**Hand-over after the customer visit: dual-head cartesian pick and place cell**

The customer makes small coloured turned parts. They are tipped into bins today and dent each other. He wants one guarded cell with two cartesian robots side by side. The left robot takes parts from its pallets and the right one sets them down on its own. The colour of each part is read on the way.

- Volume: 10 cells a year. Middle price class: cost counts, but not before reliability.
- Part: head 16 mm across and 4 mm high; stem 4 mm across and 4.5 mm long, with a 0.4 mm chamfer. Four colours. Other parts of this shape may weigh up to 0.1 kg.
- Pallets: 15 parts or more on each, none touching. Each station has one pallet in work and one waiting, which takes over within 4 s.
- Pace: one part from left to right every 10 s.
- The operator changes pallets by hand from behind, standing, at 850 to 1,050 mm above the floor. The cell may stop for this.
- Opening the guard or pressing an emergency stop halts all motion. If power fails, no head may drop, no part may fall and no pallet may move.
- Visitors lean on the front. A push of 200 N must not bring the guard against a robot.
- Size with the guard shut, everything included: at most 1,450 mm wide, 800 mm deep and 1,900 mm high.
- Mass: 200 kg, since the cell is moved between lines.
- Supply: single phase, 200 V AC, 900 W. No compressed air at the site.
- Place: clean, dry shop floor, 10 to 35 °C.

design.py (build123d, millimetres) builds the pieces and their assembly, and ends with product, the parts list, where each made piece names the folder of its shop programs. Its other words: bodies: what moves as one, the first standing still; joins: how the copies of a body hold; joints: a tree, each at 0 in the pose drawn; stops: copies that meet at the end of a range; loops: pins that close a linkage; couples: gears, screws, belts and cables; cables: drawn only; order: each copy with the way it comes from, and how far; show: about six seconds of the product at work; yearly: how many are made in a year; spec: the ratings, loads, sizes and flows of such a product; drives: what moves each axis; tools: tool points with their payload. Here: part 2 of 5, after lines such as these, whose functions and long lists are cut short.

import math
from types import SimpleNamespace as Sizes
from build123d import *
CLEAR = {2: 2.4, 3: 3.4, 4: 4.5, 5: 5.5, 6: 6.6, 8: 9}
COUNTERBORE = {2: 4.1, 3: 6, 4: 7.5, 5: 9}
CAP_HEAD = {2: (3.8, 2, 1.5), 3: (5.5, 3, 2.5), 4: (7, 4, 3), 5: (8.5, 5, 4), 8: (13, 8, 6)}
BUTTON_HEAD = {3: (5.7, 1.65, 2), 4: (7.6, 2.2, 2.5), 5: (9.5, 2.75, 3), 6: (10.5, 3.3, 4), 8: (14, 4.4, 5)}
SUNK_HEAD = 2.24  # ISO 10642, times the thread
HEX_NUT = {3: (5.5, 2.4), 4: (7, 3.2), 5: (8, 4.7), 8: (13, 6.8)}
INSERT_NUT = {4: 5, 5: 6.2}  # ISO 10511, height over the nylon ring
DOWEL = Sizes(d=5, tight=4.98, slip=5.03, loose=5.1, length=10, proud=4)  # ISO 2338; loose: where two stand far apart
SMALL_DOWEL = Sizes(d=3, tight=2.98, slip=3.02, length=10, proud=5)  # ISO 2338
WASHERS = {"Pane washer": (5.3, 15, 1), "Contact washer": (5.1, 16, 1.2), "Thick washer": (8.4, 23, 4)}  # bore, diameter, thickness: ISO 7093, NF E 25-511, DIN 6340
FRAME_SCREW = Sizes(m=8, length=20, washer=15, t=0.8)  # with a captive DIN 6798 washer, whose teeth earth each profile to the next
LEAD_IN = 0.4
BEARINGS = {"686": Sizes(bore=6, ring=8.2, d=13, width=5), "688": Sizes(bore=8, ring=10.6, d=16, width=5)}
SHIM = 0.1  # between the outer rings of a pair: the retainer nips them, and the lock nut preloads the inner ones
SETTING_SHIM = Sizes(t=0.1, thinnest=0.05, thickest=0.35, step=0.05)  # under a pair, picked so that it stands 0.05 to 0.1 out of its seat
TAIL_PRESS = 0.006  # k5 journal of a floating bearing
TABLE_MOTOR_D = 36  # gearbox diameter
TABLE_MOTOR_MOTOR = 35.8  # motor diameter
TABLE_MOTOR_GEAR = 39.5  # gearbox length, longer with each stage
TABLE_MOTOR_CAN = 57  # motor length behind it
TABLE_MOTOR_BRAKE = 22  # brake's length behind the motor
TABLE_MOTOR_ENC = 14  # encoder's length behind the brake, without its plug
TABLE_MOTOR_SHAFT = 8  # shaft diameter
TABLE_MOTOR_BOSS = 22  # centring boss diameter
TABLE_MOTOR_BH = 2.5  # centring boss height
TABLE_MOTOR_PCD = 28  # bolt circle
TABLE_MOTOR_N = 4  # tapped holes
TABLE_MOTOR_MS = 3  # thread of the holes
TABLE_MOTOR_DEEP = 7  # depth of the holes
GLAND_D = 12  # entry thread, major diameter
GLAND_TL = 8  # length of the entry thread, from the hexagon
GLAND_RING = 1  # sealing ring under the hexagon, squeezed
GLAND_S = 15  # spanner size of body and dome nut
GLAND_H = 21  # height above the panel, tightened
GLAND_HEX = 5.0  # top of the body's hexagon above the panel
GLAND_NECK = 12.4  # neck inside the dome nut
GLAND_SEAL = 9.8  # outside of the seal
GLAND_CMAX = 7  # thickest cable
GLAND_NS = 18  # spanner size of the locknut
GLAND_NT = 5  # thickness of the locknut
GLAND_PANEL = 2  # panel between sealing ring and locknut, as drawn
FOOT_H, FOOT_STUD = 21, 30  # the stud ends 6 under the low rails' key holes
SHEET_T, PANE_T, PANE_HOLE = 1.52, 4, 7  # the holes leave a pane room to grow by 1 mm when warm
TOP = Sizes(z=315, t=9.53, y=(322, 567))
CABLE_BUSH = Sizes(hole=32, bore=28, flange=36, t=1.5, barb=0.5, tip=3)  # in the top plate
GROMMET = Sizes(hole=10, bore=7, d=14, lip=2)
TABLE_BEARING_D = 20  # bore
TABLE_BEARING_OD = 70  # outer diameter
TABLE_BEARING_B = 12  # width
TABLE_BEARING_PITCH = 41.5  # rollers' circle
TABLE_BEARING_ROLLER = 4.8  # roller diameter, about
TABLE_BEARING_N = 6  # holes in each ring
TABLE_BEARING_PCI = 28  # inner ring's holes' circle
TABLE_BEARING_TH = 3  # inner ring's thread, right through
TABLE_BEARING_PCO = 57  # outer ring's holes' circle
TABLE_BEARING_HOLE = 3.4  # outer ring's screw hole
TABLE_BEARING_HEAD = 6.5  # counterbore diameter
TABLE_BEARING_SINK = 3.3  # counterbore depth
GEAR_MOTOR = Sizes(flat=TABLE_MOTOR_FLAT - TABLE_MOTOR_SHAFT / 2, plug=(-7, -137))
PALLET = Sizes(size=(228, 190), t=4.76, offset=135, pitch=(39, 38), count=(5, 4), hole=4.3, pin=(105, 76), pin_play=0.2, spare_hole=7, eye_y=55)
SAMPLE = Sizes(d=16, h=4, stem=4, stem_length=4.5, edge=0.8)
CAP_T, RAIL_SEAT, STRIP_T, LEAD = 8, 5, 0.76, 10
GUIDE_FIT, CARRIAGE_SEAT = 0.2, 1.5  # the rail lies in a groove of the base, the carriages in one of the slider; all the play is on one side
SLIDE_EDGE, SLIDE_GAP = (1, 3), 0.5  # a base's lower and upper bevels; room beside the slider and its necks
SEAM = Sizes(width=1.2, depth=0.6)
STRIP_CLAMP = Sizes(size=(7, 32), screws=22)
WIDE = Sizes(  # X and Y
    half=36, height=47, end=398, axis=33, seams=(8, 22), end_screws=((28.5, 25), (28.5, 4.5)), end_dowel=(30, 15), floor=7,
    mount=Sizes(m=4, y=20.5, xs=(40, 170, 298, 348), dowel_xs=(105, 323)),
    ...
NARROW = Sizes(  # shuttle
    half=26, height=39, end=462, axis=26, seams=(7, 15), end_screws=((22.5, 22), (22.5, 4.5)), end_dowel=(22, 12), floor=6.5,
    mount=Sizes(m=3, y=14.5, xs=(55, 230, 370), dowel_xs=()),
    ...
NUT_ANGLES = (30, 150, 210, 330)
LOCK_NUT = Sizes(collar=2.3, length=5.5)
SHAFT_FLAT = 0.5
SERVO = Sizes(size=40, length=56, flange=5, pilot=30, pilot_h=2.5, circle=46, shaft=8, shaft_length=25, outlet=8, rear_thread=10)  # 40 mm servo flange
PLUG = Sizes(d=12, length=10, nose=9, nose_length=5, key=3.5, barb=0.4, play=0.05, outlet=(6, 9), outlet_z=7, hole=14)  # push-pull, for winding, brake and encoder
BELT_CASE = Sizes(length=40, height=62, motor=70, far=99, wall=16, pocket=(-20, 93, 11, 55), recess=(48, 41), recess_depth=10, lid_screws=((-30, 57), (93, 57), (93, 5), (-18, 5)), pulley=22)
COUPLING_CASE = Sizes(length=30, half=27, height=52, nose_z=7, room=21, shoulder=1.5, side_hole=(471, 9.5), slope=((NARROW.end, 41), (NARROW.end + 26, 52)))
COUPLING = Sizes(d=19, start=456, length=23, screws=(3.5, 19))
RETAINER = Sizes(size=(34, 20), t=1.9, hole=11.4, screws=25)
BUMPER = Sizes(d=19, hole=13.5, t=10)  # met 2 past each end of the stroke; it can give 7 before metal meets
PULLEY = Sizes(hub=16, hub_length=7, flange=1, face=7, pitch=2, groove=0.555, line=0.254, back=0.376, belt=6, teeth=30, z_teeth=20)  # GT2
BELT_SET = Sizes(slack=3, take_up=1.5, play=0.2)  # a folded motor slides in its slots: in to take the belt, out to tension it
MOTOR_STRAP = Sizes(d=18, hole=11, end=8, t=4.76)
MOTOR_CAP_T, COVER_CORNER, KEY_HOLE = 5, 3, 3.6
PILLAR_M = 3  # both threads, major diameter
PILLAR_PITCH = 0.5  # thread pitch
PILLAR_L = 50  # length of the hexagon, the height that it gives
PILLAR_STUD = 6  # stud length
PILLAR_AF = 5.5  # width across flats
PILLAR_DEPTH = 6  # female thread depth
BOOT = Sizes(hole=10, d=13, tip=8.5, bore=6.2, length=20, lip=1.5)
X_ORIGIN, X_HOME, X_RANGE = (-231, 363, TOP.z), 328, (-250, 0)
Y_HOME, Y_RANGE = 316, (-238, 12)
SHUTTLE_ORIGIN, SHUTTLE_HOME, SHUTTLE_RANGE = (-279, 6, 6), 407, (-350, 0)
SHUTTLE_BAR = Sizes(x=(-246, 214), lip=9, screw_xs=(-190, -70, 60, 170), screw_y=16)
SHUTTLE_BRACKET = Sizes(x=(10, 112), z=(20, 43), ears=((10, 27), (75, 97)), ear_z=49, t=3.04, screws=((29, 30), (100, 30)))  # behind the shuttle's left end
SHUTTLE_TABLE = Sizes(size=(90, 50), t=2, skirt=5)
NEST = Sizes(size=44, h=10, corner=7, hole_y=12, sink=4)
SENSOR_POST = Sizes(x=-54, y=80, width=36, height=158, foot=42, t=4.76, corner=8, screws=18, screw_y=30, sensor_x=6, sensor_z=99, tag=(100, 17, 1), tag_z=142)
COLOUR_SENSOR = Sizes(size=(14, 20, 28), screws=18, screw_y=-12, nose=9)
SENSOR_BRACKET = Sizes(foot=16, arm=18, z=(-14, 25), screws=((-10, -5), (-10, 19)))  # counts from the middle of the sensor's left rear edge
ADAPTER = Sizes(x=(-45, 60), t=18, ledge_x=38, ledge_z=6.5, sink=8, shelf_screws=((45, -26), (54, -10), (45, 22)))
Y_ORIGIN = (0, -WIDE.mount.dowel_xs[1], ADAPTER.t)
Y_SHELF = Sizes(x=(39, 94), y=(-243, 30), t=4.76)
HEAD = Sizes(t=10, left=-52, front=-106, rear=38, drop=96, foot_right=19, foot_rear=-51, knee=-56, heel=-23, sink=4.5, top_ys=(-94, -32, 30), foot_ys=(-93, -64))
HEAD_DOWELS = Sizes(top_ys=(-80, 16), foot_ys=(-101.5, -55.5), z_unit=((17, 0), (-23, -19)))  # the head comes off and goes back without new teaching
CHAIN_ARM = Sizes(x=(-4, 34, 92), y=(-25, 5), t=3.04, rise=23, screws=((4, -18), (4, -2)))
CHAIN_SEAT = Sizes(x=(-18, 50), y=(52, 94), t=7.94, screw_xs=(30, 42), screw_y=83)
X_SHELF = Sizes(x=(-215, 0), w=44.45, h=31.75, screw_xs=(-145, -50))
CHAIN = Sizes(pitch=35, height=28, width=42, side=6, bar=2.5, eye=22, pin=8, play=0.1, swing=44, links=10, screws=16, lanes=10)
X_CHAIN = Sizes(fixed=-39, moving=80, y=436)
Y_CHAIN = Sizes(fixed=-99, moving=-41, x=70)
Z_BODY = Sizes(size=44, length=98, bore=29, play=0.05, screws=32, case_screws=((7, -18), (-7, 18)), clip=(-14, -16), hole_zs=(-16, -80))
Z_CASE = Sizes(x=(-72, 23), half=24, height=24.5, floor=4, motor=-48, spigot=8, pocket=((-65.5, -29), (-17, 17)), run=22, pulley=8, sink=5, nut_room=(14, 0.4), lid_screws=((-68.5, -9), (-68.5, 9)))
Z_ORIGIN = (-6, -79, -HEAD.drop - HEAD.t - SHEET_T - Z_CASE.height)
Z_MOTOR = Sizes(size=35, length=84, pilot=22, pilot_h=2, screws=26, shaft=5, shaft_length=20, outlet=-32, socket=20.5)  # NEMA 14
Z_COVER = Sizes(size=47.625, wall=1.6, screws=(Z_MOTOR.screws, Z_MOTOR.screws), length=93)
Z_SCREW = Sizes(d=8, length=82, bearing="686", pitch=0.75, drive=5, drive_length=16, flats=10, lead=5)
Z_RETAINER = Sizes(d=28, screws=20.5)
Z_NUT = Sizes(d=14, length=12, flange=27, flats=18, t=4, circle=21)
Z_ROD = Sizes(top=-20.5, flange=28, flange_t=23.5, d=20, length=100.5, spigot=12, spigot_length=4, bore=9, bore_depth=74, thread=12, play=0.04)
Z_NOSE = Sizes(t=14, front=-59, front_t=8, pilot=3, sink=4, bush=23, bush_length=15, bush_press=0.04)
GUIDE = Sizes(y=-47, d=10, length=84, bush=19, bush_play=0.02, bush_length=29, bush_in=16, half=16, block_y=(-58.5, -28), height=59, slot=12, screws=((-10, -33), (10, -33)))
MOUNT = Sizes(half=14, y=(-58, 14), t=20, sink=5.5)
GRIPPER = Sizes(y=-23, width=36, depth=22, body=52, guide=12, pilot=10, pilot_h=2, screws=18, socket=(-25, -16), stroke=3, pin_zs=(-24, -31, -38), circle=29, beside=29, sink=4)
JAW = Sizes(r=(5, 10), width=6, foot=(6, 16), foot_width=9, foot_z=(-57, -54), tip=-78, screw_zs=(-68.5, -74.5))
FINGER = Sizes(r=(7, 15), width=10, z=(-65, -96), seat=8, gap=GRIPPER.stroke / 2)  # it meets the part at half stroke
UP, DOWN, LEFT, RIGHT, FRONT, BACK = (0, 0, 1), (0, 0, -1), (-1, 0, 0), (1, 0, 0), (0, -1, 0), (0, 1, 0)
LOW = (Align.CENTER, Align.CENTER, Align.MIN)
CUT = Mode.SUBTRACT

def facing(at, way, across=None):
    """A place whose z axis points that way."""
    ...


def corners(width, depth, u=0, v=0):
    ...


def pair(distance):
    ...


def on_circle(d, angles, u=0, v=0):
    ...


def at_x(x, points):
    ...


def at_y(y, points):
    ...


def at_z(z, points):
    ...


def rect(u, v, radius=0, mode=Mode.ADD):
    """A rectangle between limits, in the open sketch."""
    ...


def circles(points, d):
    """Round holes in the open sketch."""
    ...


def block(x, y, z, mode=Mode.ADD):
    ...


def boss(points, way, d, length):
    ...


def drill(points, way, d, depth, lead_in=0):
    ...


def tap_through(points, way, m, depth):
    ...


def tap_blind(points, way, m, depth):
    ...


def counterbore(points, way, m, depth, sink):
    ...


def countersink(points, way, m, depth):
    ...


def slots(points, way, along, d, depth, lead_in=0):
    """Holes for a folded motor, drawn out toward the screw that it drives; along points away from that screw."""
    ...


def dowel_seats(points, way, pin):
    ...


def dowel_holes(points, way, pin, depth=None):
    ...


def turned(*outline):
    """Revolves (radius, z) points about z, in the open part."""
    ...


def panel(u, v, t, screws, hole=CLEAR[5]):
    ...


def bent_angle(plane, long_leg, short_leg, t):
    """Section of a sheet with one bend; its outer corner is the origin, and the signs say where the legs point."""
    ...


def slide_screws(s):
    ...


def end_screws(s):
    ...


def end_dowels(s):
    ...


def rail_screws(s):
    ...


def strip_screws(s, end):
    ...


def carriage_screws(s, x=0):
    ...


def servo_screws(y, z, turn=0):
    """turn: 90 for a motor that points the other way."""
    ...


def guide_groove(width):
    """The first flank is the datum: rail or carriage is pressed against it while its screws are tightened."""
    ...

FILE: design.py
def slide_base(s):
    """The rail's groove and the dowels in both ends put the screw's bearings in line with its nut."""
    with BuildPart() as base:
        with BuildSketch(Plane.YZ.offset(CAP_T)) as section:
            rect(pair(2 * s.half), (0, s.height))
            for level, edge in zip((0, -1), SLIDE_EDGE):
                chamfer(section.vertices().group_by(Axis.Y)[level], edge)
            rect(pair(2 * (s.slider.half + SLIDE_GAP)), (s.floor, s.height), mode=CUT)
            rect(guide_groove(s.rail.size), (RAIL_SEAT, s.floor), mode=CUT)
            with Locations(*[(y, z) for y in pair(2 * s.half) for z in s.seams]):
                Rectangle(2 * SEAM.depth, SEAM.width, mode=CUT)  # seams; base and side covers are one piece
        extrude(amount=s.end - CAP_T, dir=RIGHT)
        tap_through(at_z(RAIL_SEAT, rail_screws(s)), DOWN, 3, RAIL_SEAT)
        drill(at_z(s.floor, slide_screws(s)), DOWN, CLEAR[s.mount.m], s.floor)
        for x in s.mount.dowel_xs:
            drill([(x, y, 0) for y in pair(2 * s.mount.y)], UP, DOWEL.loose, s.floor, LEAD_IN)
        for x, way in ((CAP_T, RIGHT), (s.end, LEFT)):
            tap_blind(at_x(x, end_screws(s)), way, 3, 10)
            dowel_seats(at_x(x, end_dowels(s)), way, SMALL_DOWEL)
    return base.part


def make_slide_base():
    return slide_base(WIDE)


def make_shuttle_base():
    with BuildPart() as base:
        add(slide_base(NARROW))
        tap_through(at_y(NARROW.half, SHUTTLE_BRACKET.screws), FRONT, 3, NARROW.half)
    return base.part


def front_cap(s):
    bearing = BEARINGS["686"]
    with BuildPart() as cap:
        with BuildSketch(Plane.YZ) as face:
            rect(pair(2 * s.half), (0, s.height))
            fillet(face.vertices().group_by(Axis.Y)[-1], 3)
        extrude(amount=CAP_T)
        counterbore(at_x(0, end_screws(s)), RIGHT, 3, CAP_T, CAP_HEAD[3][1])
        drill([(CAP_T, 0, s.axis)], LEFT, bearing.d, bearing.width + 1, LEAD_IN)
        dowel_holes(at_x(CAP_T, end_dowels(s)), LEFT, SMALL_DOWEL)
        tap_blind(at_z(s.height, strip_screws(s, 0)), DOWN, 3, 5.5)
    return cap.part


def make_slide_cap():
    return front_cap(WIDE)


def make_shuttle_cap():
    return front_cap(NARROW)


def slider(s):
    b, under = s.slider, RAIL_SEAT + s.rail.top
    with BuildPart() as part:
        with BuildSketch(Plane.YZ.offset(b.x[0])):
            rect(pair(2 * b.half), (under - CARRIAGE_SEAT, b.top))
            rect(guide_groove(s.rail.width), (0, under), mode=CUT)
            rect(pair(2 * b.channel), (b.floor, b.top), mode=CUT)
            rect(pair(2 * (s.strip.half + SLIDE_GAP)), (b.floor, b.wing), mode=CUT)  # the cover strip runs under the wings
        extrude(amount=b.x[1] - b.x[0])
        drill([(b.x[0], 0, s.axis)], RIGHT, s.screw.d + 1, b.x[1] - b.x[0])
        drill([(b.x[0], 0, s.axis)], RIGHT, s.nut.d, s.nut.length + 1, LEAD_IN)
        tap_blind(at_x(b.x[0], on_circle(s.nut.circle, NUT_ANGLES, 0, s.axis)), RIGHT, 3, 11 - s.nut.t)
        counterbore(at_z(b.top, carriage_screws(s)), DOWN, 3, b.top - under, b.top - b.head)
        tap_through(at_z(b.top, corners(*b.holes)), DOWN, b.m, b.top - b.wing)
        if s.mount.dowel_xs:
            dowel_seats([(0, y, b.top) for y in pair(b.holes[1])], DOWN, DOWEL)
    return part.part


def make_slider():
    return slider(WIDE)


def make_shuttle_slider():
    return slider(NARROW)


def cover_strip(s):
    with BuildPart() as strip:
        with BuildSketch():
            rect((0, s.strip.end), pair(2 * s.strip.half), 1)
            circles(strip_screws(s, 0) + strip_screws(s, 1), CLEAR[3])
        extrude(amount=STRIP_T)
    return strip.part


def make_slide_strip():
    return cover_strip(WIDE)


def make_shuttle_strip():
    return cover_strip(NARROW)


def make_strip_clamp():
    return panel(*map(pair, STRIP_CLAMP.size), STRIP_T, [(0, y) for y in pair(STRIP_CLAMP.screws)], CLEAR[3])


def seat_depth(bearing):
    """For a screw's fixed pair on its setting shim."""
    return 2 * bearing.width + SETTING_SHIM.t


def belt_case(side):
    """Holds the screw's fixed bearings and the folded motor; side is the sign of the motor's y."""
    s, c, bearing = WIDE, BELT_CASE, BEARINGS[WIDE.screw.bearing]
    floor, back, motor = s.end + c.wall, s.end + c.length, side * c.motor
    with BuildPart() as case:
        with BuildSketch(Plane.YZ.offset(s.end)):
            rect((-side * s.half, side * c.far), (0, c.height), 2)
        extrude(amount=c.length)
        with BuildSketch(Plane.YZ.offset(floor)):
            rect((side * c.pocket[0], side * c.pocket[1]), c.pocket[2:], 7)
        extrude(amount=c.length - c.wall, mode=CUT)
        with BuildSketch(Plane.YZ.offset(s.end)):
            with Locations((motor, s.axis)):
                RectangleRounded(*c.recess, 3.5)
            rect(pair(2 * s.strip.half + 8), (s.height, c.height + 4), 3.5)  # ledge for the cover strip
        extrude(amount=c.recess_depth, mode=CUT)
        drill([(floor, 0, s.axis)], LEFT, bearing.d, seat_depth(bearing), LEAD_IN)
        drill([(floor, 0, s.axis)], LEFT, bearing.d - 3, c.wall)
        slots([(s.end + c.recess_depth, motor, s.axis)], RIGHT, (0, side, 0), SERVO.pilot + BELT_SET.play, c.wall - c.recess_depth, LEAD_IN)
        slots(at_x(floor, servo_screws(motor, s.axis)), LEFT, (0, side, 0), CLEAR[4], c.wall - c.recess_depth)
        dowel_holes(at_x(s.end, end_dowels(s)), RIGHT, SMALL_DOWEL, c.wall)
        drill(at_x(back, end_dowels(s)), LEFT, COUNTERBORE[3], c.length - c.wall)  # lets the reamer in from the bearings' side
        tap_blind([(floor, y, s.axis) for y in pair(RETAINER.screws)], LEFT, 3, 7)
        counterbore(at_x(back, end_screws(s)), LEFT, 3, c.length, c.length - c.wall)
        tap_blind([(back, side * y, z) for y, z in c.lid_screws], LEFT, 3, 8)
        tap_blind(at_x(s.end, corners(*s.cover.screws, motor, s.axis)), RIGHT, 3, 8)
        tap_blind(at_z(s.height, strip_screws(s, 1)), DOWN, 3, 5.5)
        drill([(s.end + c.pulley + PULLEY.hub_length / 2, y, c.height) for y in (0, motor)], DOWN, KEY_HOLE, c.height - c.pocket[3])
    return case.part


def make_x_belt_case():
    return belt_case(1)


def make_y_belt_case():
    with BuildPart() as case:
        add(belt_case(-1))
        tap_blind([(CHAIN_SEAT.screw_y - Y_ORIGIN[1], -x, BELT_CASE.height) for x in CHAIN_SEAT.screw_xs], DOWN, 4, 10)
    return case.part


def make_belt_lid():
    with BuildPart() as lid:
        with BuildSketch():
            rect((-WIDE.half, BELT_CASE.far), (0, BELT_CASE.height), 2)
            circles(BELT_CASE.lid_screws, CLEAR[3])
        extrude(amount=SHEET_T)
    return lid.part


def make_motor_strap():
    """Takes the folded servo's two screws, and slides with it."""
    n = MOTOR_STRAP
    with BuildPart() as strap:
        with BuildSketch():
            SlotCenterToCenter(SERVO.circle, n.end, rotation=45)
            Circle(n.d / 2)
            circles([(0, 0)], n.hole)
        extrude(amount=n.t)
        tap_through(at_z(0, servo_screws(0, 0)), UP, 4, n.t)
    return strap.part


def make_coupling_case():
    s, c, bearing = NARROW, COUPLING_CASE, BEARINGS[NARROW.screw.bearing]
    nose, back = s.screw.shoulder + SHIM, s.end + c.length
    with BuildPart() as case:
        with BuildSketch(Plane.YZ.offset(s.end)) as face:
            rect(pair(2 * c.half), (0, c.height))
            fillet(face.vertices().group_by(Axis.Y)[-1], 2)
        extrude(amount=c.length)
        with BuildSketch(Plane.XZ):  # the top rises from the slide to the motor cover
            Polygon(*c.slope, (s.end, c.height), align=None)
        extrude(amount=c.half, both=True, mode=CUT)
        block((nose, s.end), pair(2 * s.slider.half), (c.nose_z, s.height))
        drill([(nose, 0, s.axis)], RIGHT, bearing.d, seat_depth(bearing), LEAD_IN)
        drill([(nose, 0, s.axis)], RIGHT, bearing.d - 2, back - nose)
        drill([(back, 0, s.axis)], LEFT, c.room, back - nose - seat_depth(bearing) - c.shoulder)
        drill([(back, 0, s.axis)], LEFT, SERVO.pilot, SERVO.pilot_h + 0.5, LEAD_IN)
        tap_blind([(nose, y, s.axis) for y in pair(RETAINER.screws)], RIGHT, 3, 7)
        tap_blind(at_x(back, servo_screws(0, s.axis, 90)), LEFT, 4, 7)
        drill(at_x(s.end, end_dowels(s)), RIGHT, SMALL_DOWEL.slip, SMALL_DOWEL.proud + 0.5)
        counterbore(at_x(back, end_screws(s)), LEFT, 3, c.length, c.length - BELT_CASE.wall)
        tap_blind(at_z(s.height, strip_screws(s, 1)), DOWN, 3, 5.5)
        drill([(COUPLING.start + x, 0, c.height) for x in COUPLING.screws], DOWN, KEY_HOLE, c.height - s.axis)
        tap_blind(at_y(-c.half, [c.side_hole]), BACK, 3, 5)
    return case.part


def make_bearing_retainer():
    with BuildPart() as retainer:
        with BuildSketch():
            RectangleRounded(*RETAINER.size, 6)
            circles([(0, 0)], RETAINER.hole)
            circles([(u, 0) for u in pair(RETAINER.screws)], CLEAR[3])
        extrude(amount=RETAINER.t)
    return retainer.part


def make_bumper():
    with BuildPart() as bumper:
        Cylinder(BUMPER.d / 2, BUMPER.t, align=LOW)
        drill([(0, 0, 0)], UP, BUMPER.hole, BUMPER.t)
    return bumper.part


def motor_cover(c):
    with BuildPart() as cover:
        with BuildSketch():
            RectangleRounded(c.size, c.size, COVER_CORNER)
            RectangleRounded(c.size - 2 * c.wall, c.size - 2 * c.wall, COVER_CORNER - c.wall, mode=CUT)
        extrude(amount=c.length)
    return cover.part


def make_motor_cover():
    return motor_cover(WIDE.cover)


def make_shuttle_motor_cover():
    return motor_cover(NARROW.cover)


def make_z_motor_cover():
    with BuildPart() as cover:
        add(motor_cover(Z_COVER))
        drill([(0, -Z_COVER.size / 2, -Z_MOTOR.outlet)], BACK, PLUG.hole, Z_COVER.wall)  # the motor is plugged in from outside
    return cover.part


def motor_cap(c, outlet):
    with BuildPart() as cap:
        with BuildSketch():
            RectangleRounded(c.size, c.size, COVER_CORNER)
        extrude(amount=MOTOR_CAP_T)
        if outlet:
            drill(at_z(0, corners(*c.screws)), UP, CLEAR[3], MOTOR_CAP_T)
            drill([(0, -SERVO.outlet, 0)], UP, BOOT.hole, MOTOR_CAP_T)
        else:
            counterbore(at_z(MOTOR_CAP_T, corners(*c.screws)), DOWN, 3, MOTOR_CAP_T, CAP_HEAD[3][1])
    return cap.part


def make_motor_cap():
    return motor_cap(WIDE.cover, True)


def make_shuttle_motor_cap():
    return motor_cap(NARROW.cover, True)


def make_z_motor_cap():
    return motor_cap(Z_COVER, False)


def make_shuttle_bar():
    x0, y0, top = SHUTTLE_ORIGIN
    b = SHUTTLE_BAR
    with BuildPart() as bar:
        with BuildSketch(Plane.YZ.offset(b.x[0])):
            rect((y0 - NARROW.half, y0 + NARROW.half), (0, top))
            rect((y0 - NARROW.half, 0), (-b.lip, 0))  # the lip lines the shuttle up with both base plates
        extrude(amount=b.x[1] - b.x[0])
        countersink([(x, b.screw_y, top) for x in b.screw_xs], DOWN, 4, top)
        tap_through([(x0 + x, y0 + y, top) for x, y in slide_screws(NARROW) if y > 0], DOWN, 3, top)
        tap_blind([(x0 + x, y0 + y, top) for x, y in slide_screws(NARROW) if y < 0], DOWN, 3, 7)
        drill([(x0 + x, y0 + y, top) for x, y in rail_screws(NARROW) if x0 + x > b.x[0]], DOWN, CLEAR[3], top)  # room for the rail screws' tips
    return bar.part


def make_shuttle_bracket():
    b = SHUTTLE_BRACKET
    with BuildPart() as bracket:
        with BuildSketch():
            rect(b.x, b.z, 1)
            for ear in b.ears:
                rect(ear, (b.z[0], b.ear_z), 1)
            circles(b.screws, CLEAR[3])
        extrude(amount=b.t)
    return bracket.part


def wing_screws(k):
    """The shuttle slider's holes: on one diagonal (1) for the table, on the other (-1) for the nest."""
    return [(x, y) for x, y in corners(*NARROW.slider.holes) if k * x * y > 0]


def make_shuttle_table():
    t = SHUTTLE_TABLE
    with BuildPart() as table:
        with BuildSketch(Plane.XY.offset(-t.skirt)):
            RectangleRounded(*t.size, 2)
        extrude(amount=t.skirt + t.t)
        block(pair(t.size[0]), pair(2 * NARROW.slider.half + 0.1), (-t.skirt, 0), CUT)  # it straddles the slider, and passes over the strip's clamp
        countersink(at_z(t.t, wing_screws(1)), DOWN, 3, t.t)
        drill(at_z(0, wing_screws(-1)), UP, CLEAR[3], t.t)
    return table.part


def make_nest():
    with BuildPart() as nest:
        with BuildSketch() as plan:
            Rectangle(NEST.size, NEST.size)
            chamfer(plan.vertices().group_by(Axis.Y)[-1], NEST.corner)
        extrude(amount=NEST.h)
        drill([(0, NEST.hole_y, NEST.h)], DOWN, PALLET.hole, NEST.h, LEAD_IN)
        counterbore(at_z(NEST.h, wing_screws(-1)), DOWN, 3, NEST.h, NEST.sink)
    return nest.part


def sensor_bracket_screws():
    return [(SENSOR_POST.sensor_x - COLOUR_SENSOR.size[0] / 2 + x, SENSOR_POST.sensor_z + z) for x, z in SENSOR_BRACKET.screws]


def make_sensor_post():
    p = SENSOR_POST
    with BuildPart() as post:
        extrude(bent_angle(Plane.YZ, p.foot, p.height, p.t), amount=p.width / 2, both=True)
        fillet(post.edges().filter_by(Axis.Y).group_by(Axis.Z)[-1], p.corner)
        drill([(x, p.screw_y, 0) for x in pair(p.screws)], UP, CLEAR[4], p.t)
        drill(at_y(0, sensor_bracket_screws()), BACK, CLEAR[3], p.t)
    return post.part


def make_sensor_bracket():
    b = SENSOR_BRACKET
    with BuildPart() as bracket:
        extrude(bent_angle(Plane.XY.offset(b.z[0]), -b.foot, -b.arm, SHEET_T), amount=b.z[1] - b.z[0], dir=UP)
        drill(at_y(0, b.screws), FRONT, CLEAR[3], SHEET_T)
        drill([(0, COLOUR_SENSOR.screw_y, z) for z in pair(COLOUR_SENSOR.screws)], LEFT, CLEAR[3], SHEET_T)
    return bracket.part


def make_sensor_tag():
    with BuildPart() as tag:
        with BuildSketch():
            RectangleRounded(*SENSOR_POST.tag[:2], 1)
        extrude(amount=SENSOR_POST.tag[2])
    return tag.part


# ---------------------------------------------------------------- Arm and head bracket
def make_arm_adapter():
    a, m = ADAPTER, WIDE.mount
    with BuildPart() as adapter:
        with BuildSketch(Plane.XZ):
            rect(a.x, (0, a.t))
            rect((a.ledge_x, a.x[1]), (a.ledge_z, a.t), mode=CUT)
        extrude(amount=WIDE.half, both=True)
        counterbore(at_z(a.t, corners(*WIDE.slider.holes)), DOWN, 4, a.t, a.sink)
        tap_through([(x, s + Y_ORIGIN[1], a.t) for s in m.xs[2:] for x in pair(2 * m.y)], DOWN, 4, a.t)
        tap_through(at_z(a.ledge_z, a.shelf_screws), DOWN, 4, a.ledge_z)
        drill([(m.y, 0, a.t)], DOWN, DOWEL.tight, a.t, LEAD_IN)
        drill([(0, y, 0) for y in pair(WIDE.slider.holes[1])], UP, DOWEL.slip, a.t, LEAD_IN)
    return adapter.part


def make_y_chain_shelf():
    with BuildPart() as shelf:
        with BuildSketch():
            rect(Y_SHELF.x, Y_SHELF.y, 3)
            circles(ADAPTER.shelf_screws, CLEAR[4])
        extrude(amount=Y_SHELF.t)
        tap_through([(Y_CHAIN.x + u, Y_CHAIN.fixed + CHAIN.pitch / 2, 0) for u in pair(CHAIN.screws)], UP, 4, Y_SHELF.t)
    return shelf.part


def make_x_chain_shelf():
    s = X_SHELF
    with BuildPart() as shelf:
        with BuildSketch(Plane.YZ.offset(s.x[0])):
            Rectangle(s.w, s.h)
        extrude(amount=s.x[1] - s.x[0])
        tap_blind([(x, 0, -s.h / 2) for x in s.screw_xs], UP, 4, 9)
        tap_blind([(X_CHAIN.fixed + CHAIN.pitch / 2, y, s.h / 2) for y in pair(CHAIN.screws)], DOWN, 4, 9)
    return shelf.part


def make_chain_seat():
    s = CHAIN_SEAT
    x, y = X_CHAIN.moving + CHAIN.pitch / 2 - X_ORIGIN[0] - X_HOME, X_CHAIN.y - X_ORIGIN[1]
    with BuildPart() as seat:
        with BuildSketch():
            rect(s.x, s.y, 2)
        extrude(amount=s.t)
        countersink([(u, s.screw_y, s.t) for u in s.screw_xs], DOWN, 4, s.t)
        tap_through([(x, y + v, s.t) for v in pair(CHAIN.screws)], DOWN, 4, s.t)
    return seat.part


def chain_arm_screws():
    return [(Y_CHAIN.x + u, Y_CHAIN.moving + CHAIN.pitch / 2 - Y_ORIGIN[1] - Y_HOME) for u in pair(CHAIN.screws)]


def make_chain_arm():
    a = CHAIN_ARM
    start, web, end = a.x
    with BuildPart() as arm:
        with BuildSketch(Plane.XZ.offset(-a.y[1])) as section:
            rect((start, web), (0, a.t))
            rect((web - a.t, web), (0, a.rise))
            rect((web - a.t, end), (a.rise - a.t, a.rise))
            for x, z, radius in ((web - a.t, a.t, a.t), (web, a.rise - a.t, a.t), (web, 0, 2 * a.t), (web - a.t, a.rise, 2 * a.t)):
                fillet(section.vertices().sort_by_distance((x, z, 0))[0], radius)
        extrude(amount=a.y[1] - a.y[0], dir=FRONT)
        drill(at_z(0, a.screws), UP, CLEAR[4], a.t)
        drill(at_z(a.rise, chain_arm_screws()), DOWN, CLEAR[4], a.t)
    return arm.part


def side_plate_edge(ys):
    return [(HEAD.left + HEAD.t / 2, y) for y in ys]


def make_head_top_plate():
    h = HEAD
    with BuildPart() as plate:
        with BuildSketch():
            rect((h.left, WIDE.slider.half), (h.front, h.rear))
        extrude(amount=h.t)
        counterbore(at_z(h.t, corners(*WIDE.slider.holes[::-1]) + side_plate_edge(h.top_ys)), DOWN, 4, h.t, h.sink)
        dowel_holes(at_z(0, side_plate_edge(HEAD_DOWELS.top_ys)), UP, SMALL_DOWEL, h.t)
        drill([(x, 0, 0) for x in pair(WIDE.slider.holes[1])], UP, DOWEL.slip, h.t, LEAD_IN)
        tap_through(at_z(h.t, CHAIN_ARM.screws), DOWN, 4, h.t)
    return plate.part


def make_head_side_plate():
    h = HEAD
    with BuildPart() as plate:
        with BuildSketch(Plane.YZ.offset(h.left)) as side:  # cut away at the rear to pass over the X slide
            Polygon((h.front, -h.drop), (h.foot_rear, -h.drop), (h.foot_rear, h.knee), (h.rear, h.heel), (h.rear, 0), (h.front, 0), align=None)
            fillet(side.vertices().sort_by_distance((h.foot_rear, h.knee, 0))[0], 10)
        extrude(amount=h.t)
        for z, way, screws, dowels in ((0, DOWN, h.top_ys, HEAD_DOWELS.top_ys), (-h.drop, UP, h.foot_ys, HEAD_DOWELS.foot_ys)):
            tap_blind(at_z(z, side_plate_edge(screws)), way, 4, 12)
            dowel_seats(at_z(z, side_plate_edge(dowels)), way, SMALL_DOWEL)
    return plate.part


def make_head_foot_plate():
    h = HEAD
    with BuildPart() as plate:
        with BuildSketch():
            rect((h.left, h.foot_right), (h.front, h.foot_rear))
        extrude(amount=h.t)
        drill(at_z(0, corners(Z_BODY.screws, Z_BODY.screws, *Z_ORIGIN[:2])), UP, CLEAR[4], h.t)
        counterbore(at_z(0, side_plate_edge(h.foot_ys)), UP, 4, h.t, h.sink)
        z_unit = [(Z_ORIGIN[0] + x, Z_ORIGIN[1] + y) for x, y in HEAD_DOWELS.z_unit]
        dowel_holes(at_z(0, side_plate_edge(HEAD_DOWELS.foot_ys) + z_unit), UP, SMALL_DOWEL, h.t)
    return plate.part


# ---------------------------------------------------------------- Z unit and fingers
def make_z_body():
    b = Z_BODY
    with BuildPart() as body:
        with BuildSketch():
            Rectangle(b.size, b.size)
        extrude(amount=-b.length)
        drill([(0, 0, -b.length)], UP, b.bore, b.length, LEAD_IN)
        drill([(0, 0, 0)], DOWN, b.bore, b.length, LEAD_IN)
        tap_blind(at_z(0, corners(b.screws, b.screws)), DOWN, 4, 10.5)
        tap_blind(at_z(-b.length, corners(b.screws, b.screws)), UP, 4, 12)
        tap_blind(at_z(0, b.case_screws), DOWN, 3, 7)
        tap_blind([(x, -b.size / 2, z) for x in pair(2 * b.clip[0]) for z in b.hole_zs], BACK, 3, 6)
        tap_blind([(b.size / 2, 0, b.hole_zs[0])], LEFT, 3, 4)
        block(pair(SEAM.width), (-b.size / 2, SEAM.depth - b.size / 2), (-b.length, 0), CUT)
    return body.part


def make_z_belt_case():
    c, bearing = Z_CASE, BEARINGS[Z_SCREW.bearing]
    with BuildPart() as case:
        with BuildSketch():
            rect(c.x, pair(2 * c.half), COVER_CORNER)
        extrude(amount=c.height)
        with BuildSketch(Plane.XY.offset(c.floor)):
            rect((c.motor, c.run / 2), pair(c.run), 7)
            rect(*c.pocket, 4)
        extrude(amount=c.height - c.floor, mode=CUT)
        boss([(0, 0, 0)], DOWN, Z_BODY.bore - Z_BODY.play, c.spigot)
        drill([(0, 0, -c.spigot)], UP, bearing.d, seat_depth(bearing), LEAD_IN)
        drill([(0, 0, 0)], UP, bearing.d - 2, c.floor)
        drill([(0, 0, c.floor)], DOWN, *c.nut_room)  # clears the lock nut's corners
        slots([(c.motor, 0, 0)], UP, LEFT, Z_MOTOR.pilot + BELT_SET.play, c.floor, LEAD_IN)
        slots(at_z(0, corners(Z_MOTOR.screws, Z_MOTOR.screws, c.motor)), UP, LEFT, CLEAR[3], c.floor)
        dowel_seats(at_z(c.height, HEAD_DOWELS.z_unit), DOWN, SMALL_DOWEL)
        block(pair(SEAM.width), (-c.half, SEAM.depth - c.half), (0, c.height), CUT)
        drill(at_z(0, corners(Z_BODY.screws, Z_BODY.screws)), UP, CLEAR[4], c.height)
        counterbore(at_z(c.height, Z_BODY.case_screws), DOWN, 3, c.height, c.sink)
        tap_blind(at_z(c.height, c.lid_screws), DOWN, 3, 8)
        tap_blind([(0, y, -c.spigot) for y in pair(Z_RETAINER.screws)], UP, 3, 7)
        drill([(x, c.half, c.pulley + PULLEY.hub_length / 2) for x in (0, c.motor)], FRONT, KEY_HOLE, c.half)
    return case.part


def make_z_retainer():
    with BuildPart() as retainer:
        with BuildSketch():
            Circle(Z_RETAINER.d / 2)
            circles([(0, 0)], RETAINER.hole)
            circles([(0, v) for v in pair(Z_RETAINER.screws)], CLEAR[3])
        extrude(amount=RETAINER.t)
    return retainer.part


def make_z_lid():
    with BuildPart() as lid:
        with BuildSketch():
            rect(Z_CASE.x, pair(2 * Z_CASE.half), COVER_CORNER)
            circles(corners(Z_BODY.screws, Z_BODY.screws), CLEAR[4])
            circles(Z_CASE.lid_screws + HEAD_DOWELS.z_unit, CLEAR[3])
        extrude(amount=SHEET_T)
    return lid.part


def make_z_nose():
    n, half = Z_NOSE, Z_BODY.size / 2
    with BuildPart() as nose:
        with BuildSketch(Plane.YZ):
            rect((n.front, half), (0, n.front_t))
            rect((-half, half), (0, n.t))
        extrude(amount=half, both=True)
        boss([(0, 0, n.t)], UP, Z_BODY.bore - Z_BODY.play, n.pilot)
        drill([(0, 0, n.t + n.pilot)], DOWN, n.bush, n.t + n.pilot, LEAD_IN)
        drill([(0, GUIDE.y, n.front_t)], DOWN, GUIDE.bush, n.front_t, LEAD_IN)
        counterbore(at_z(0, corners(Z_BODY.screws, Z_BODY.screws) + list(GUIDE.screws)), UP, 4, n.t, n.sink)
    return nose.part


def make_guide_block():
    g = GUIDE
    with BuildPart() as guide:
        with BuildSketch():
            rect(pair(2 * g.half), g.block_y)
            rect(pair(g.slot), (g.block_y[0], g.y + g.slot / 2), mode=CUT)
        extrude(amount=g.height)
        drill([(0, g.y, 0)], UP, g.bush + 0.5, g.bush_in)
        tap_blind(at_z(0, g.screws), UP, 4, 10)
    return guide.part


def make_z_rod():
    """Its head carries the ball nut, and would stop on the nose 1 mm past the stroke."""
    r, c = Z_ROD, LEAD_IN
    end, shaft, spigot = -r.length - r.spigot_length, (r.d - r.play) / 2, (r.spigot - r.play) / 2
    with BuildPart() as rod:
        turned((0, 0), (r.flange / 2, 0), (r.flange / 2, -r.flange_t), (shaft, -r.flange_t), (shaft, c - r.length), (shaft - c, -r.length),
               (spigot, -r.length), (spigot, end + c), (spigot - c, end), (0, end))
        drill([(0, 0, 0)], DOWN, Z_NUT.d, Z_NUT.length + 1, LEAD_IN)
        drill([(0, 0, 0)], DOWN, r.bore, r.bore_depth)
        tap_blind(at_z(0, on_circle(Z_NUT.circle, NUT_ANGLES)), DOWN, 3, 7)
        tap_blind([(0, 0, end)], UP, 5, r.thread)
    return rod.part


def make_gripper_mount():
    m = MOUNT
    with BuildPart() as mount:
        with BuildSketch():
            rect(pair(2 * m.half), m.y)
        extrude(amount=m.t)
        drill([(0, 0, m.t)], DOWN, Z_ROD.spigot, Z_ROD.spigot_length + 0.5, LEAD_IN)
        drill([(0, GUIDE.y, m.t)], DOWN, GUIDE.d, Z_ROD.spigot_length, LEAD_IN)
        counterbore([(0, 0, 0), (0, GUIDE.y, 0)], UP, 5, m.t, m.sink)
        drill([(0, GRIPPER.y, 0)], UP, GRIPPER.pilot, GRIPPER.pilot_h + 0.5, LEAD_IN)
        counterbore([(x, GRIPPER.y, m.t) for x in pair(GRIPPER.screws)], DOWN, 3, m.t, m.sink)
    return mount.part


def make_finger():
    f = FINGER
    with BuildPart() as finger:
        with BuildSketch(Plane.XY.offset(f.z[1])):
            rect(f.r, pair(f.width))
            rect((f.r[0], JAW.r[1]), pair(JAW.width + 0.1), mode=CUT)  # the channel locates it on the jaw
        extrude(amount=f.z[0] - f.z[1])
        drill([(f.gap, 0, f.z[1])], UP, SAMPLE.d, f.seat)  # the two hollowed lips centre a round part
        drill([(f.r[1], 0, z) for z in JAW.screw_zs], LEFT, CLEAR[3], f.r[1] - JAW.r[1])
    return finger.part


# ---------------------------------------------------------------- Standard parts
def socket(top, key, depth):
    with BuildSketch(Plane.XY.offset(top)) as hexagon:
        RegularPolygon(key / 2, 6, major_radius=False)
    extrude(hexagon.sketch, amount=-depth, mode=CUT)


def screw_tip(m, length):
    return [(0, -length), (0.38 * m, -length), (m / 2, 0.12 * m - length)]


def make_cap_screw(m, length):
    d, h, key = CAP_HEAD[m]
    with BuildPart() as screw:
        turned(*screw_tip(m, length), (m / 2, 0), (d / 2, 0), (d / 2, 0.9 * h), (0.45 * d, h), (0, h))
        socket(h, key, 0.55 * h)
    return screw.part


def make_button_screw(m, length):
    d, h, key = BUTTON_HEAD[m]
    with BuildPart() as screw:
        with BuildSketch(Plane.XZ):
            with BuildLine():
                Polyline((0.23 * d, h), (0, h), *screw_tip(m, length), (m / 2, 0), (d / 2, 0), (d / 2, 0.15 * h))
                RadiusArc((0.23 * d, h), (d / 2, 0.15 * h), 0.6 * d)
            make_face()
        revolve(axis=Axis.Z)
        socket(h, key, 0.6 * h)
    return screw.part


def make_frame_screw():
    s = FRAME_SCREW
    with BuildPart() as screw:
        with Locations((0, 0, s.t)):
            add(make_button_screw(s.m, s.length))
        Cylinder(s.washer / 2, s.t, align=LOW)  # without its teeth
    return screw.part


def make_sunk_screw(m, length):
    with BuildPart() as screw:
        turned(*screw_tip(m, length), (m / 2, (1 - SUNK_HEAD) * m / 2), (SUNK_HEAD * m / 2, 0), (0, 0))
        socket(0, BUTTON_HEAD[m][2], 0.4 * m)
    return screw.part


def make_set_screw(m, length):
    with BuildPart() as screw:
        turned(*screw_tip(m, length), (m / 2, 0), (0, 0))
        socket(0, m / 2, m / 2)
    return screw.part


def make_hexagon_nut(m, flats, height):
    with BuildPart() as nut:
        with BuildSketch():
            RegularPolygon(flats / 2, 6, major_radius=False)
            Circle(m / 2, mode=CUT)
        extrude(amount=height)
    return nut.part


def make_nut(m):
    return make_hexagon_nut(m, *HEX_NUT[m])


def make_insert_nut(m):
    flats, height = HEX_NUT[m]
    with BuildPart() as nut:
        add(make_nut(m))
        turned((m / 2, height), (0.47 * flats, height), (0.4 * flats, INSERT_NUT[m]), (m / 2, INSERT_NUT[m]))
    return nut.part


def make_hammer_nut():
    with BuildPart() as nut:
        with BuildSketch(Plane.YZ):
            Polygon((-8, 0), (-8, -2.4), (-6.2, -4.2), (6.2, -4.2), (8, -2.4), (8, 0), align=None)
            rect(pair(7.8), (0, 1.6))
        extrude(amount=3.9, both=True)
        with BuildSketch(Plane.XZ):  # the leaf spring, as the slot's floor bends it: the nut stays put without its screw
            Polygon((3, -4), (3.6, -4), (7.2, -6.9), (6.6, -6.9), align=None)
            mirror(about=Plane.YZ)
        extrude(amount=2.5, both=True)
        Hole(2.5)
    return nut.part


def make_dowel(pin):
    with BuildPart() as dowel:
        Cylinder(pin.d / 2, pin.length, align=LOW)
        chamfer(dowel.edges().filter_by(GeomType.CIRCLE), 0.5)
    return dowel.part


def make_levelling_foot():
    with BuildPart() as foot:
        turned((0, -21), (20, -21), (20, -17.4), (10, -11.5), (8.6, -9), (3.5, -9), (3.5, 0), (4, 0), (4, FOOT_STUD - 1), (3.2, FOOT_STUD), (0, FOOT_STUD))
        with BuildSketch():
            RegularPolygon(5, 6, major_radius=False)
        extrude(amount=-5)
    return foot.part


def ring(bore, d, width, edge=0):
    with BuildPart() as part:
        Cylinder(d / 2, width, align=LOW)
        drill([(0, 0, 0)], UP, bore, width)
        if edge:
            chamfer(part.edges().filter_by(GeomType.CIRCLE), edge)
    return part.part


def make_inner_ring(size):
    b = BEARINGS[size]
    return ring(b.bore, b.ring, b.width)


def make_outer_ring(size):
    b = BEARINGS[size]
    return ring(b.ring + 0.4, b.d, b.width, 0.2)


def make_washer(name):
    return ring(*WASHERS[name])


def make_bearing_shim(size, t=SHIM):
    return ring(BEARINGS[size].d - 2, BEARINGS[size].d - 0.1, t)


def make_rod_bush():
    return ring(Z_ROD.d + 0.02, Z_NOSE.bush + Z_NOSE.bush_press, Z_NOSE.bush_length, 0.3)


def make_ball_bush():
    return ring(GUIDE.d + 0.04, GUIDE.bush - GUIDE.bush_play, GUIDE.bush_length, 0.4)


def make_table_bearing_outer_ring():
    p, h, c = TABLE_BEARING_PITCH / 2, TABLE_BEARING_ROLLER * 0.707, TABLE_BEARING_B / 2
    with BuildPart() as ring:
        with BuildSketch(Plane.XZ):
            with BuildLine():  # the V is the rollers' track
                Polyline((p + 0.25, 0), (TABLE_BEARING_OD / 2, 0), (TABLE_BEARING_OD / 2, TABLE_BEARING_B), (p + 0.25, TABLE_BEARING_B), (p + 0.25, c + h), (p + 0.25 + h, c), (p + 0.25, c - h), close=True)
            make_face()
        revolve(axis=Axis.Z)
        chamfer(ring.edges().filter_by(GeomType.CIRCLE).group_by(SortBy.RADIUS)[-1], TABLE_BEARING_B * 0.05)
        with Locations((0, 0, TABLE_BEARING_B)):
            with PolarLocations(TABLE_BEARING_PCO / 2, TABLE_BEARING_N):
                CounterBoreHole(TABLE_BEARING_HOLE / 2, TABLE_BEARING_HEAD / 2, TABLE_BEARING_SINK)
    return ring.part

def make_table_bearing_inner_ring():
    p, h, c = TABLE_BEARING_PITCH / 2, TABLE_BEARING_ROLLER * 0.707, TABLE_BEARING_B / 2
    with BuildPart() as ring:
        with BuildSketch(Plane.XZ):
            with BuildLine():  # the row of crossed rollers is drawn as one ridge on this ring
                Polyline((TABLE_BEARING_D / 2, 0), (p - 0.25, 0), (p - 0.25, c - h), (p, c - h), (p + h, c), (p, c + h), (p - 0.25, c + h), (p - 0.25, TABLE_BEARING_B), (TABLE_BEARING_D / 2, TABLE_BEARING_B), close=True)
            make_face()
        revolve(axis=Axis.Z)
        chamfer(ring.edges().filter_by(GeomType.CIRCLE).group_by(SortBy.RADIUS)[0], TABLE_BEARING_B * 0.05)
        with PolarLocations(TABLE_BEARING_PCI / 2, TABLE_BEARING_N):
            Cylinder(TABLE_BEARING_TH / 2, 2 * TABLE_BEARING_B, mode=Mode.SUBTRACT)  # tapped through
    return ring.part


def make_pillar_standoff():
    up, down = (Align.CENTER, Align.CENTER, Align.MIN), (Align.CENTER, Align.CENTER, Align.MAX)
    with BuildPart() as standoff:
        Cylinder(0.59 * PILLAR_AF, PILLAR_L, align=up)
        chamfer(standoff.edges().filter_by(GeomType.CIRCLE), 0.08 * PILLAR_AF)  # turned ends, which cut the hexagon's corners
        with BuildSketch():
            RegularPolygon(PILLAR_AF / 2, 6, major_radius=False, rotation=30)
        extrude(amount=PILLAR_L, mode=Mode.INTERSECT)
        with Locations((0, 0, PILLAR_L)):
            Cylinder(PILLAR_M / 2, PILLAR_DEPTH, align=down, mode=Mode.SUBTRACT)  # female thread, at its major diameter
        Cylinder(PILLAR_M / 2 - 0.65 * PILLAR_PITCH, 1.5 * PILLAR_PITCH, align=down)  # undercut
        with Locations((0, 0, -1.5 * PILLAR_PITCH)):
            Cylinder(PILLAR_M / 2, PILLAR_STUD - 1.5 * PILLAR_PITCH, align=down)  # stud
        chamfer(standoff.edges().group_by(Axis.Z)[0], 0.6 * PILLAR_PITCH)
    return standoff.part


def make_sample():
    s, c = SAMPLE, LEAD_IN
    with BuildPart() as sample:
        turned((0, -s.stem_length), (s.stem / 2 - c, -s.stem_length), (s.stem / 2, c - s.stem_length), (s.stem / 2, 0),
               (s.d / 2, 0), (s.d / 2, s.h - s.edge), (s.d / 2 - s.edge, s.h), (0, s.h))
    return sample.part


def make_grommet(wall):
    g = GROMMET
    with BuildPart() as grommet:
        turned((g.bore / 2, g.lip), (g.d / 2 - 1, g.lip), (g.d / 2, 0), (g.hole / 2, 0), (g.hole / 2, -wall), (g.d / 2, -wall), (g.d / 2 - 1, -wall - g.lip), (g.bore / 2, -wall - g.lip))
    return grommet.part


def make_cable_bush():
    b, r = CABLE_BUSH, CABLE_BUSH.hole / 2
    with BuildPart() as bush:
        turned((b.bore / 2 + 1, b.t), (b.flange / 2, b.t), (b.flange / 2, 0), (r, 0), (r, -TOP.t), (r + b.barb, -TOP.t),
               (r - b.barb, -TOP.t - b.tip), (b.bore / 2 + b.barb, -TOP.t - b.tip), (b.bore / 2, 0))
        with PolarLocations(r, 8):  # slits between the springy fingers
            block(pair(8), pair(2), (-TOP.t - b.tip, -1), CUT)
    return bush.part


def gland_helper(s, z, h):
    with BuildPart() as hexagon:
        with Locations((0, 0, z)):
            Cylinder(0.578 * s, h, align=(Align.CENTER, Align.CENTER, Align.MIN))
        chamfer(hexagon.faces().sort_by(Axis.Z)[-1].edges(), 0.05 * s)
        with BuildSketch(Plane.XY.offset(z)):
            RegularPolygon(s / 2, 6, major_radius=False)
        extrude(amount=h, mode=Mode.INTERSECT)
    return hexagon.part


def make_gland_body():
    r, top, end = GLAND_D / 2, 0.66 * GLAND_H, GLAND_RING - GLAND_TL
    with BuildPart() as body:
        add(gland_helper(GLAND_S, GLAND_RING, GLAND_HEX - GLAND_RING))
        with BuildSketch(Plane.XZ):  # entry thread below, neck for the dome nut above
            Polygon((0, end), (r - 0.7, end), (r, end + 0.7), (r, GLAND_RING + 0.5), (GLAND_NECK / 2, GLAND_RING + 0.5), (GLAND_NECK / 2, top), (0, top), align=None)
        revolve(axis=Axis.Z)
        with BuildSketch(Plane.XZ):  # cable bore, and the pocket of the seal
            Polygon((0, -GLAND_TL - 1), (GLAND_CMAX / 2 + 0.4, -GLAND_TL - 1), (GLAND_CMAX / 2 + 0.4, GLAND_HEX), (GLAND_SEAL / 2, GLAND_HEX), (GLAND_SEAL / 2, top + 1), (0, top + 1), align=None)
        revolve(axis=Axis.Z, mode=Mode.SUBTRACT)
    return body.part


def make_gland_seal():
    with BuildPart() as seal:
        with BuildSketch(Plane.XZ):
            Polygon((GLAND_CMAX / 2, GLAND_HEX), (GLAND_SEAL / 2 - 0.05, GLAND_HEX), (GLAND_SEAL / 2 - 0.05, 0.7 * GLAND_H), (GLAND_CMAX / 2 + 0.6, 0.93 * GLAND_H), (GLAND_CMAX / 2, 0.93 * GLAND_H), align=None)
        revolve(axis=Axis.Z)
        with BuildSketch():  # the sealing ring under the hexagon
            Circle(GLAND_S / 2)
            Circle(GLAND_D / 2 + 0.1, mode=Mode.SUBTRACT)
        extrude(amount=GLAND_RING)
    return seal.part


def make_gland_dome_nut():
    low, mouth = GLAND_HEX + 1, GLAND_CMAX / 2 + 0.7
    with BuildPart() as nut:
        add(gland_helper(GLAND_S, low, 0.64 * GLAND_H - low))
        with BuildSketch(Plane.XZ):  # the rounded dome
            with BuildLine():
                Polyline((0, low), (0.48 * GLAND_S, low), (0.48 * GLAND_S, 0.7 * GLAND_H))
                RadiusArc((0.48 * GLAND_S, 0.7 * GLAND_H), (mouth + 0.5, GLAND_H), -0.42 * GLAND_S)
                Polyline((mouth + 0.5, GLAND_H), (0, GLAND_H), (0, low))
            make_face()
        revolve(axis=Axis.Z)
        with BuildSketch(Plane.XZ):  # thread, then the cone that squeezes the seal
            Polygon((0, low - 1), (GLAND_NECK / 2 + 0.05, low - 1), (GLAND_NECK / 2 + 0.05, 0.67 * GLAND_H), (GLAND_SEAL / 2, 0.7 * GLAND_H + 0.1), (mouth, 0.93 * GLAND_H), (mouth, GLAND_H + 1), (0, GLAND_H + 1), align=None)
        revolve(axis=Axis.Z, mode=Mode.SUBTRACT)
    return nut.part


def make_gland_locknut():
    with BuildPart() as nut:
        add(gland_helper(GLAND_NS, GLAND_PANEL, GLAND_NT), rotation=(180, 0, 0))
        Cylinder(GLAND_D / 2 + 0.05, 4 * GLAND_H, mode=Mode.SUBTRACT)
    return nut.part


def make_cable_boot():
    b, wall = BOOT, MOTOR_CAP_T
    with BuildPart() as boot:
        turned((b.bore / 2, b.length), (b.tip / 2, b.length), (b.d / 2 - 1, 3), (b.d / 2, 3), (b.d / 2, 0), (b.hole / 2, 0),
               (b.hole / 2, -wall), (b.hole / 2 + 0.8, -wall), (b.hole / 2, -wall - b.lip), (b.bore / 2, -wall - b.lip))
    return boot.part


# ---------------------------------------------------------------- Bought guides, screws, motors and belts
SERVO_SOCKET = facing((0, -SERVO.outlet, -SERVO.length), DOWN, RIGHT)
Z_SOCKET = facing((0, Z_MOTOR.socket, Z_MOTOR.outlet), BACK, RIGHT)


def rail_section(r, start, play=0):
    w, n, h = r.size / 2 + play, r.waist / 2 + play, r.height
    flank = [(w, 0), (w, 0.45 * h), (n, 0.58 * h), (n, 0.68 * h), (w, 0.8 * h), (w, h + play)]
    with BuildSketch(Plane.YZ.offset(start)) as section:
        Polygon(*flank, *[(-u, v) for u, v in flank[::-1]], align=None)
    return section.sketch


def make_guide_rail(s):
    r = s.rail
    with BuildPart() as rail:
        extrude(rail_section(r, r.start), amount=r.length)
        counterbore(at_z(r.height, rail_screws(s)), DOWN, 3, r.height, r.sink)
    return rail.part


def make_guide_carriage(s):
    r = s.rail
    with BuildPart() as carriage:
        block(pair(r.block), pair(r.width), (r.gap, r.top))
        block(pair(r.over), pair(r.width - 0.6), (r.gap, r.top - 0.4))  # ball returns and wipers
        extrude(rail_section(r, -r.over / 2, 0.05), amount=r.over, mode=CUT)
        drill(at_z(r.top, corners(*r.holes)), DOWN, 3, r.deep)
    return carriage.part


def make_guide_rod():
    with BuildPart() as rod:
        Cylinder(GUIDE.d / 2, GUIDE.length, align=LOW)
        chamfer(rod.edges().filter_by(GeomType.CIRCLE), LEAD_IN)
        tap_blind([(0, 0, 0)], UP, 5, Z_ROD.thread)
    return rod.part


def make_ball_screw(s, length):
    """The fixed bearings' shoulder lies on z = 0, the ball thread below it, the drive end above."""
    b, tail = BEARINGS[s.bearing], BEARINGS["686"]
    journal = 2 * b.width + SHIM + LOCK_NUT.length
    end = journal + s.drive_length
    with BuildPart() as screw:
        turned((0, -length), (s.d / 2 - 1, -length), (s.d / 2, 1 - length), (s.d / 2, 0), (b.bore / 2, 0), (b.bore / 2, journal),
               (s.drive / 2, journal), (s.drive / 2, end - LEAD_IN), (s.drive / 2 - LEAD_IN, end), (0, end))
        block((s.drive / 2 - SHAFT_FLAT, s.drive), pair(s.drive), (journal + 1, end), CUT)
        if s is not Z_SCREW:
            boss([(0, 0, -length)], DOWN, tail.bore + TAIL_PRESS, tail.width)
    return screw.part


def make_ball_nut(n, s):
    """The flange's seat lies on z = 0, the body above it."""
    with BuildPart() as nut:
        with BuildSketch():
            Circle(n.flange / 2)
            Rectangle(n.flange, n.flats, mode=Mode.INTERSECT)
            circles(on_circle(n.circle, NUT_ANGLES), CLEAR[3])
        extrude(amount=-n.t)
        Cylinder(n.d / 2 - 0.01, n.length, align=LOW)
        chamfer(nut.edges().sort_by(Axis.Z)[-1], LEAD_IN)
        Hole(s.d / 2 + 0.2)
    return nut.part


def make_lock_nut(s):
    b = BEARINGS[s.bearing]
    with BuildPart() as nut:
        Cylinder(b.ring / 2 - 0.1, LOCK_NUT.collar, align=LOW)
        with BuildSketch(Plane.XY.offset(LOCK_NUT.collar)):
            RegularPolygon(s.flats / 2, 6, major_radius=False)
        extrude(amount=LOCK_NUT.length - LOCK_NUT.collar)
        Hole(b.bore / 2)
    return nut.part


def plug_nose(play=0):
    """What goes into a motor's socket: a flat keys it, a sprung barb latches it."""
    p = PLUG
    r, tip = p.nose / 2 + play, -p.nose_length - play
    with BuildPart(mode=Mode.PRIVATE) as nose:
        turned((0, 0), (r, 0), (r, play - 2), (r + p.barb, play - 2), (r, -3.5), (r - LEAD_IN, tip), (0, tip))
        block((p.key + play, p.d), pair(p.d), (tip, 0), CUT)
    return nose.part


def make_servo_plug():
    with BuildPart() as body:
        Cylinder(PLUG.d / 2, PLUG.length, align=LOW)
        chamfer(body.edges().sort_by(Axis.Z)[-1], LEAD_IN)
        add(plug_nose())
    return body.part


def make_angled_plug():
    with BuildPart() as body:
        Cylinder(PLUG.d / 2, PLUG.length + 1, align=LOW)
        boss([(0, 0, PLUG.outlet_z)], LEFT, *PLUG.outlet)
        add(plug_nose())
    return body.part


def make_servo_stator():
    m = SERVO
    with BuildPart() as motor:
        with BuildSketch():
            RectangleRounded(m.size, m.size, 3)
            circles(servo_screws(0, 0), CLEAR[4])
        extrude(amount=-m.flange)
        with BuildSketch(Plane.XY.offset(-m.flange)):
            Rectangle(m.size, m.size)
            with Locations(*corners(m.size, m.size)):
                RectangleRounded(16, 16, 4, mode=CUT)
        extrude(amount=m.flange - m.length)
        Cylinder(m.pilot / 2 - 0.01, m.pilot_h, align=LOW)
        with Locations(SERVO_SOCKET):
            add(plug_nose(PLUG.play), mode=CUT)
        drill(at_z(-m.length, corners(*NARROW.cover.screws)), UP, 3, m.rear_thread)
        drill([(0, 0, m.pilot_h)], DOWN, m.shaft + 0.1, m.length - 8)
        drill([(0, 0, -9.9)], DOWN, m.size / 2 + 0.6, m.length / 2 + 0.2)
    return motor.part


def make_rotor(m):
    with BuildPart() as rotor:
        boss([(0, 0, m.shaft_length)], DOWN, m.shaft, m.shaft_length + m.length - 12)
        chamfer(rotor.edges().sort_by(Axis.Z)[-1], LEAD_IN)
        boss([(0, 0, -10)], DOWN, m.size / 2, m.length / 2)
        block((m.shaft / 2 - SHAFT_FLAT, m.shaft), pair(m.shaft), (5, m.shaft_length), CUT)
    return rotor.part


def make_z_stator():
    m = Z_MOTOR
    with BuildPart() as motor:
        with BuildSketch() as section:
            Rectangle(m.size, m.size)
            chamfer(section.vertices(), 3)
        extrude(amount=-m.length)
        Cylinder(m.pilot / 2 - 0.01, m.pilot_h, align=LOW)
        boss([(0, 0, m.outlet)], BACK, PLUG.hole, m.socket)
        with Locations(Z_SOCKET):
            add(plug_nose(PLUG.play), mode=CUT)
        drill(at_z(0, corners(m.screws, m.screws)), DOWN, 3, 4.5)
        drill(at_z(-m.length, corners(m.screws, m.screws)), UP, 3, 6)
        drill([(0, 0, m.pilot_h)], DOWN, m.shaft + 0.1, m.length - 8)
        drill([(0, 0, -9.9)], DOWN, m.size / 2 + 0.6, m.length / 2 + 0.2)
    return motor.part


def make_table_motor_gearbox():
    with BuildPart() as box:
        with Locations((0, 0, -TABLE_MOTOR_GEAR / 2)):
            Cylinder(TABLE_MOTOR_D / 2, TABLE_MOTOR_GEAR)
        chamfer(box.edges(), 0.4)
        with BuildSketch(Plane.XY.offset(-TABLE_MOTOR_DEEP - 1), Plane.XY.offset(2 - TABLE_MOTOR_GEAR)):
            Circle(TABLE_MOTOR_D / 2)
            Circle(TABLE_MOTOR_D / 2 - 0.4, mode=Mode.SUBTRACT)
        extrude(amount=0.5, mode=Mode.SUBTRACT)  # joints of front cover, ring gear and motor flange
        with Locations((0, 0, TABLE_MOTOR_BH / 2)):
            Cylinder(TABLE_MOTOR_BOSS / 2, TABLE_MOTOR_BH)
        with PolarLocations(TABLE_MOTOR_PCD / 2, TABLE_MOTOR_N, 45):
            Cylinder(TABLE_MOTOR_MS / 2, 2 * TABLE_MOTOR_DEEP, mode=Mode.SUBTRACT)
        Cylinder(TABLE_MOTOR_SHAFT / 2 + 0.1, 2 * TABLE_MOTOR_DEEP, mode=Mode.SUBTRACT)
    return box.part


def make_table_motor_motor():
    can = -TABLE_MOTOR_GEAR - TABLE_MOTOR_CAN
    end = can - TABLE_MOTOR_BRAKE - TABLE_MOTOR_ENC
    with BuildPart() as motor:
        boss([(0, 0, can)], UP, TABLE_MOTOR_MOTOR, TABLE_MOTOR_CAN)
        fillet(motor.edges().group_by(Axis.Z)[0], TABLE_MOTOR_MOTOR * 0.03)
        with Locations((0, 0, can + TABLE_MOTOR_CAN * 0.45)):
            Cylinder(TABLE_MOTOR_MOTOR / 2 + 0.08, TABLE_MOTOR_CAN * 0.6)  # flux ring rolled round the can
        boss([(0, 0, can)], DOWN, TABLE_MOTOR_D, TABLE_MOTOR_BRAKE)
        boss([(0, 0, end)], UP, TABLE_MOTOR_MOTOR * 0.9, TABLE_MOTOR_ENC)  # encoder under its cap
        with Locations((0, GEAR_MOTOR.plug[0], end - 2)):
            Box(15, 5, 5)  # eight-way plug
        with Locations((0, GEAR_MOTOR.plug[0], end - 3)):
            Box(13, 3.6, 4, mode=Mode.SUBTRACT)
    return motor.part
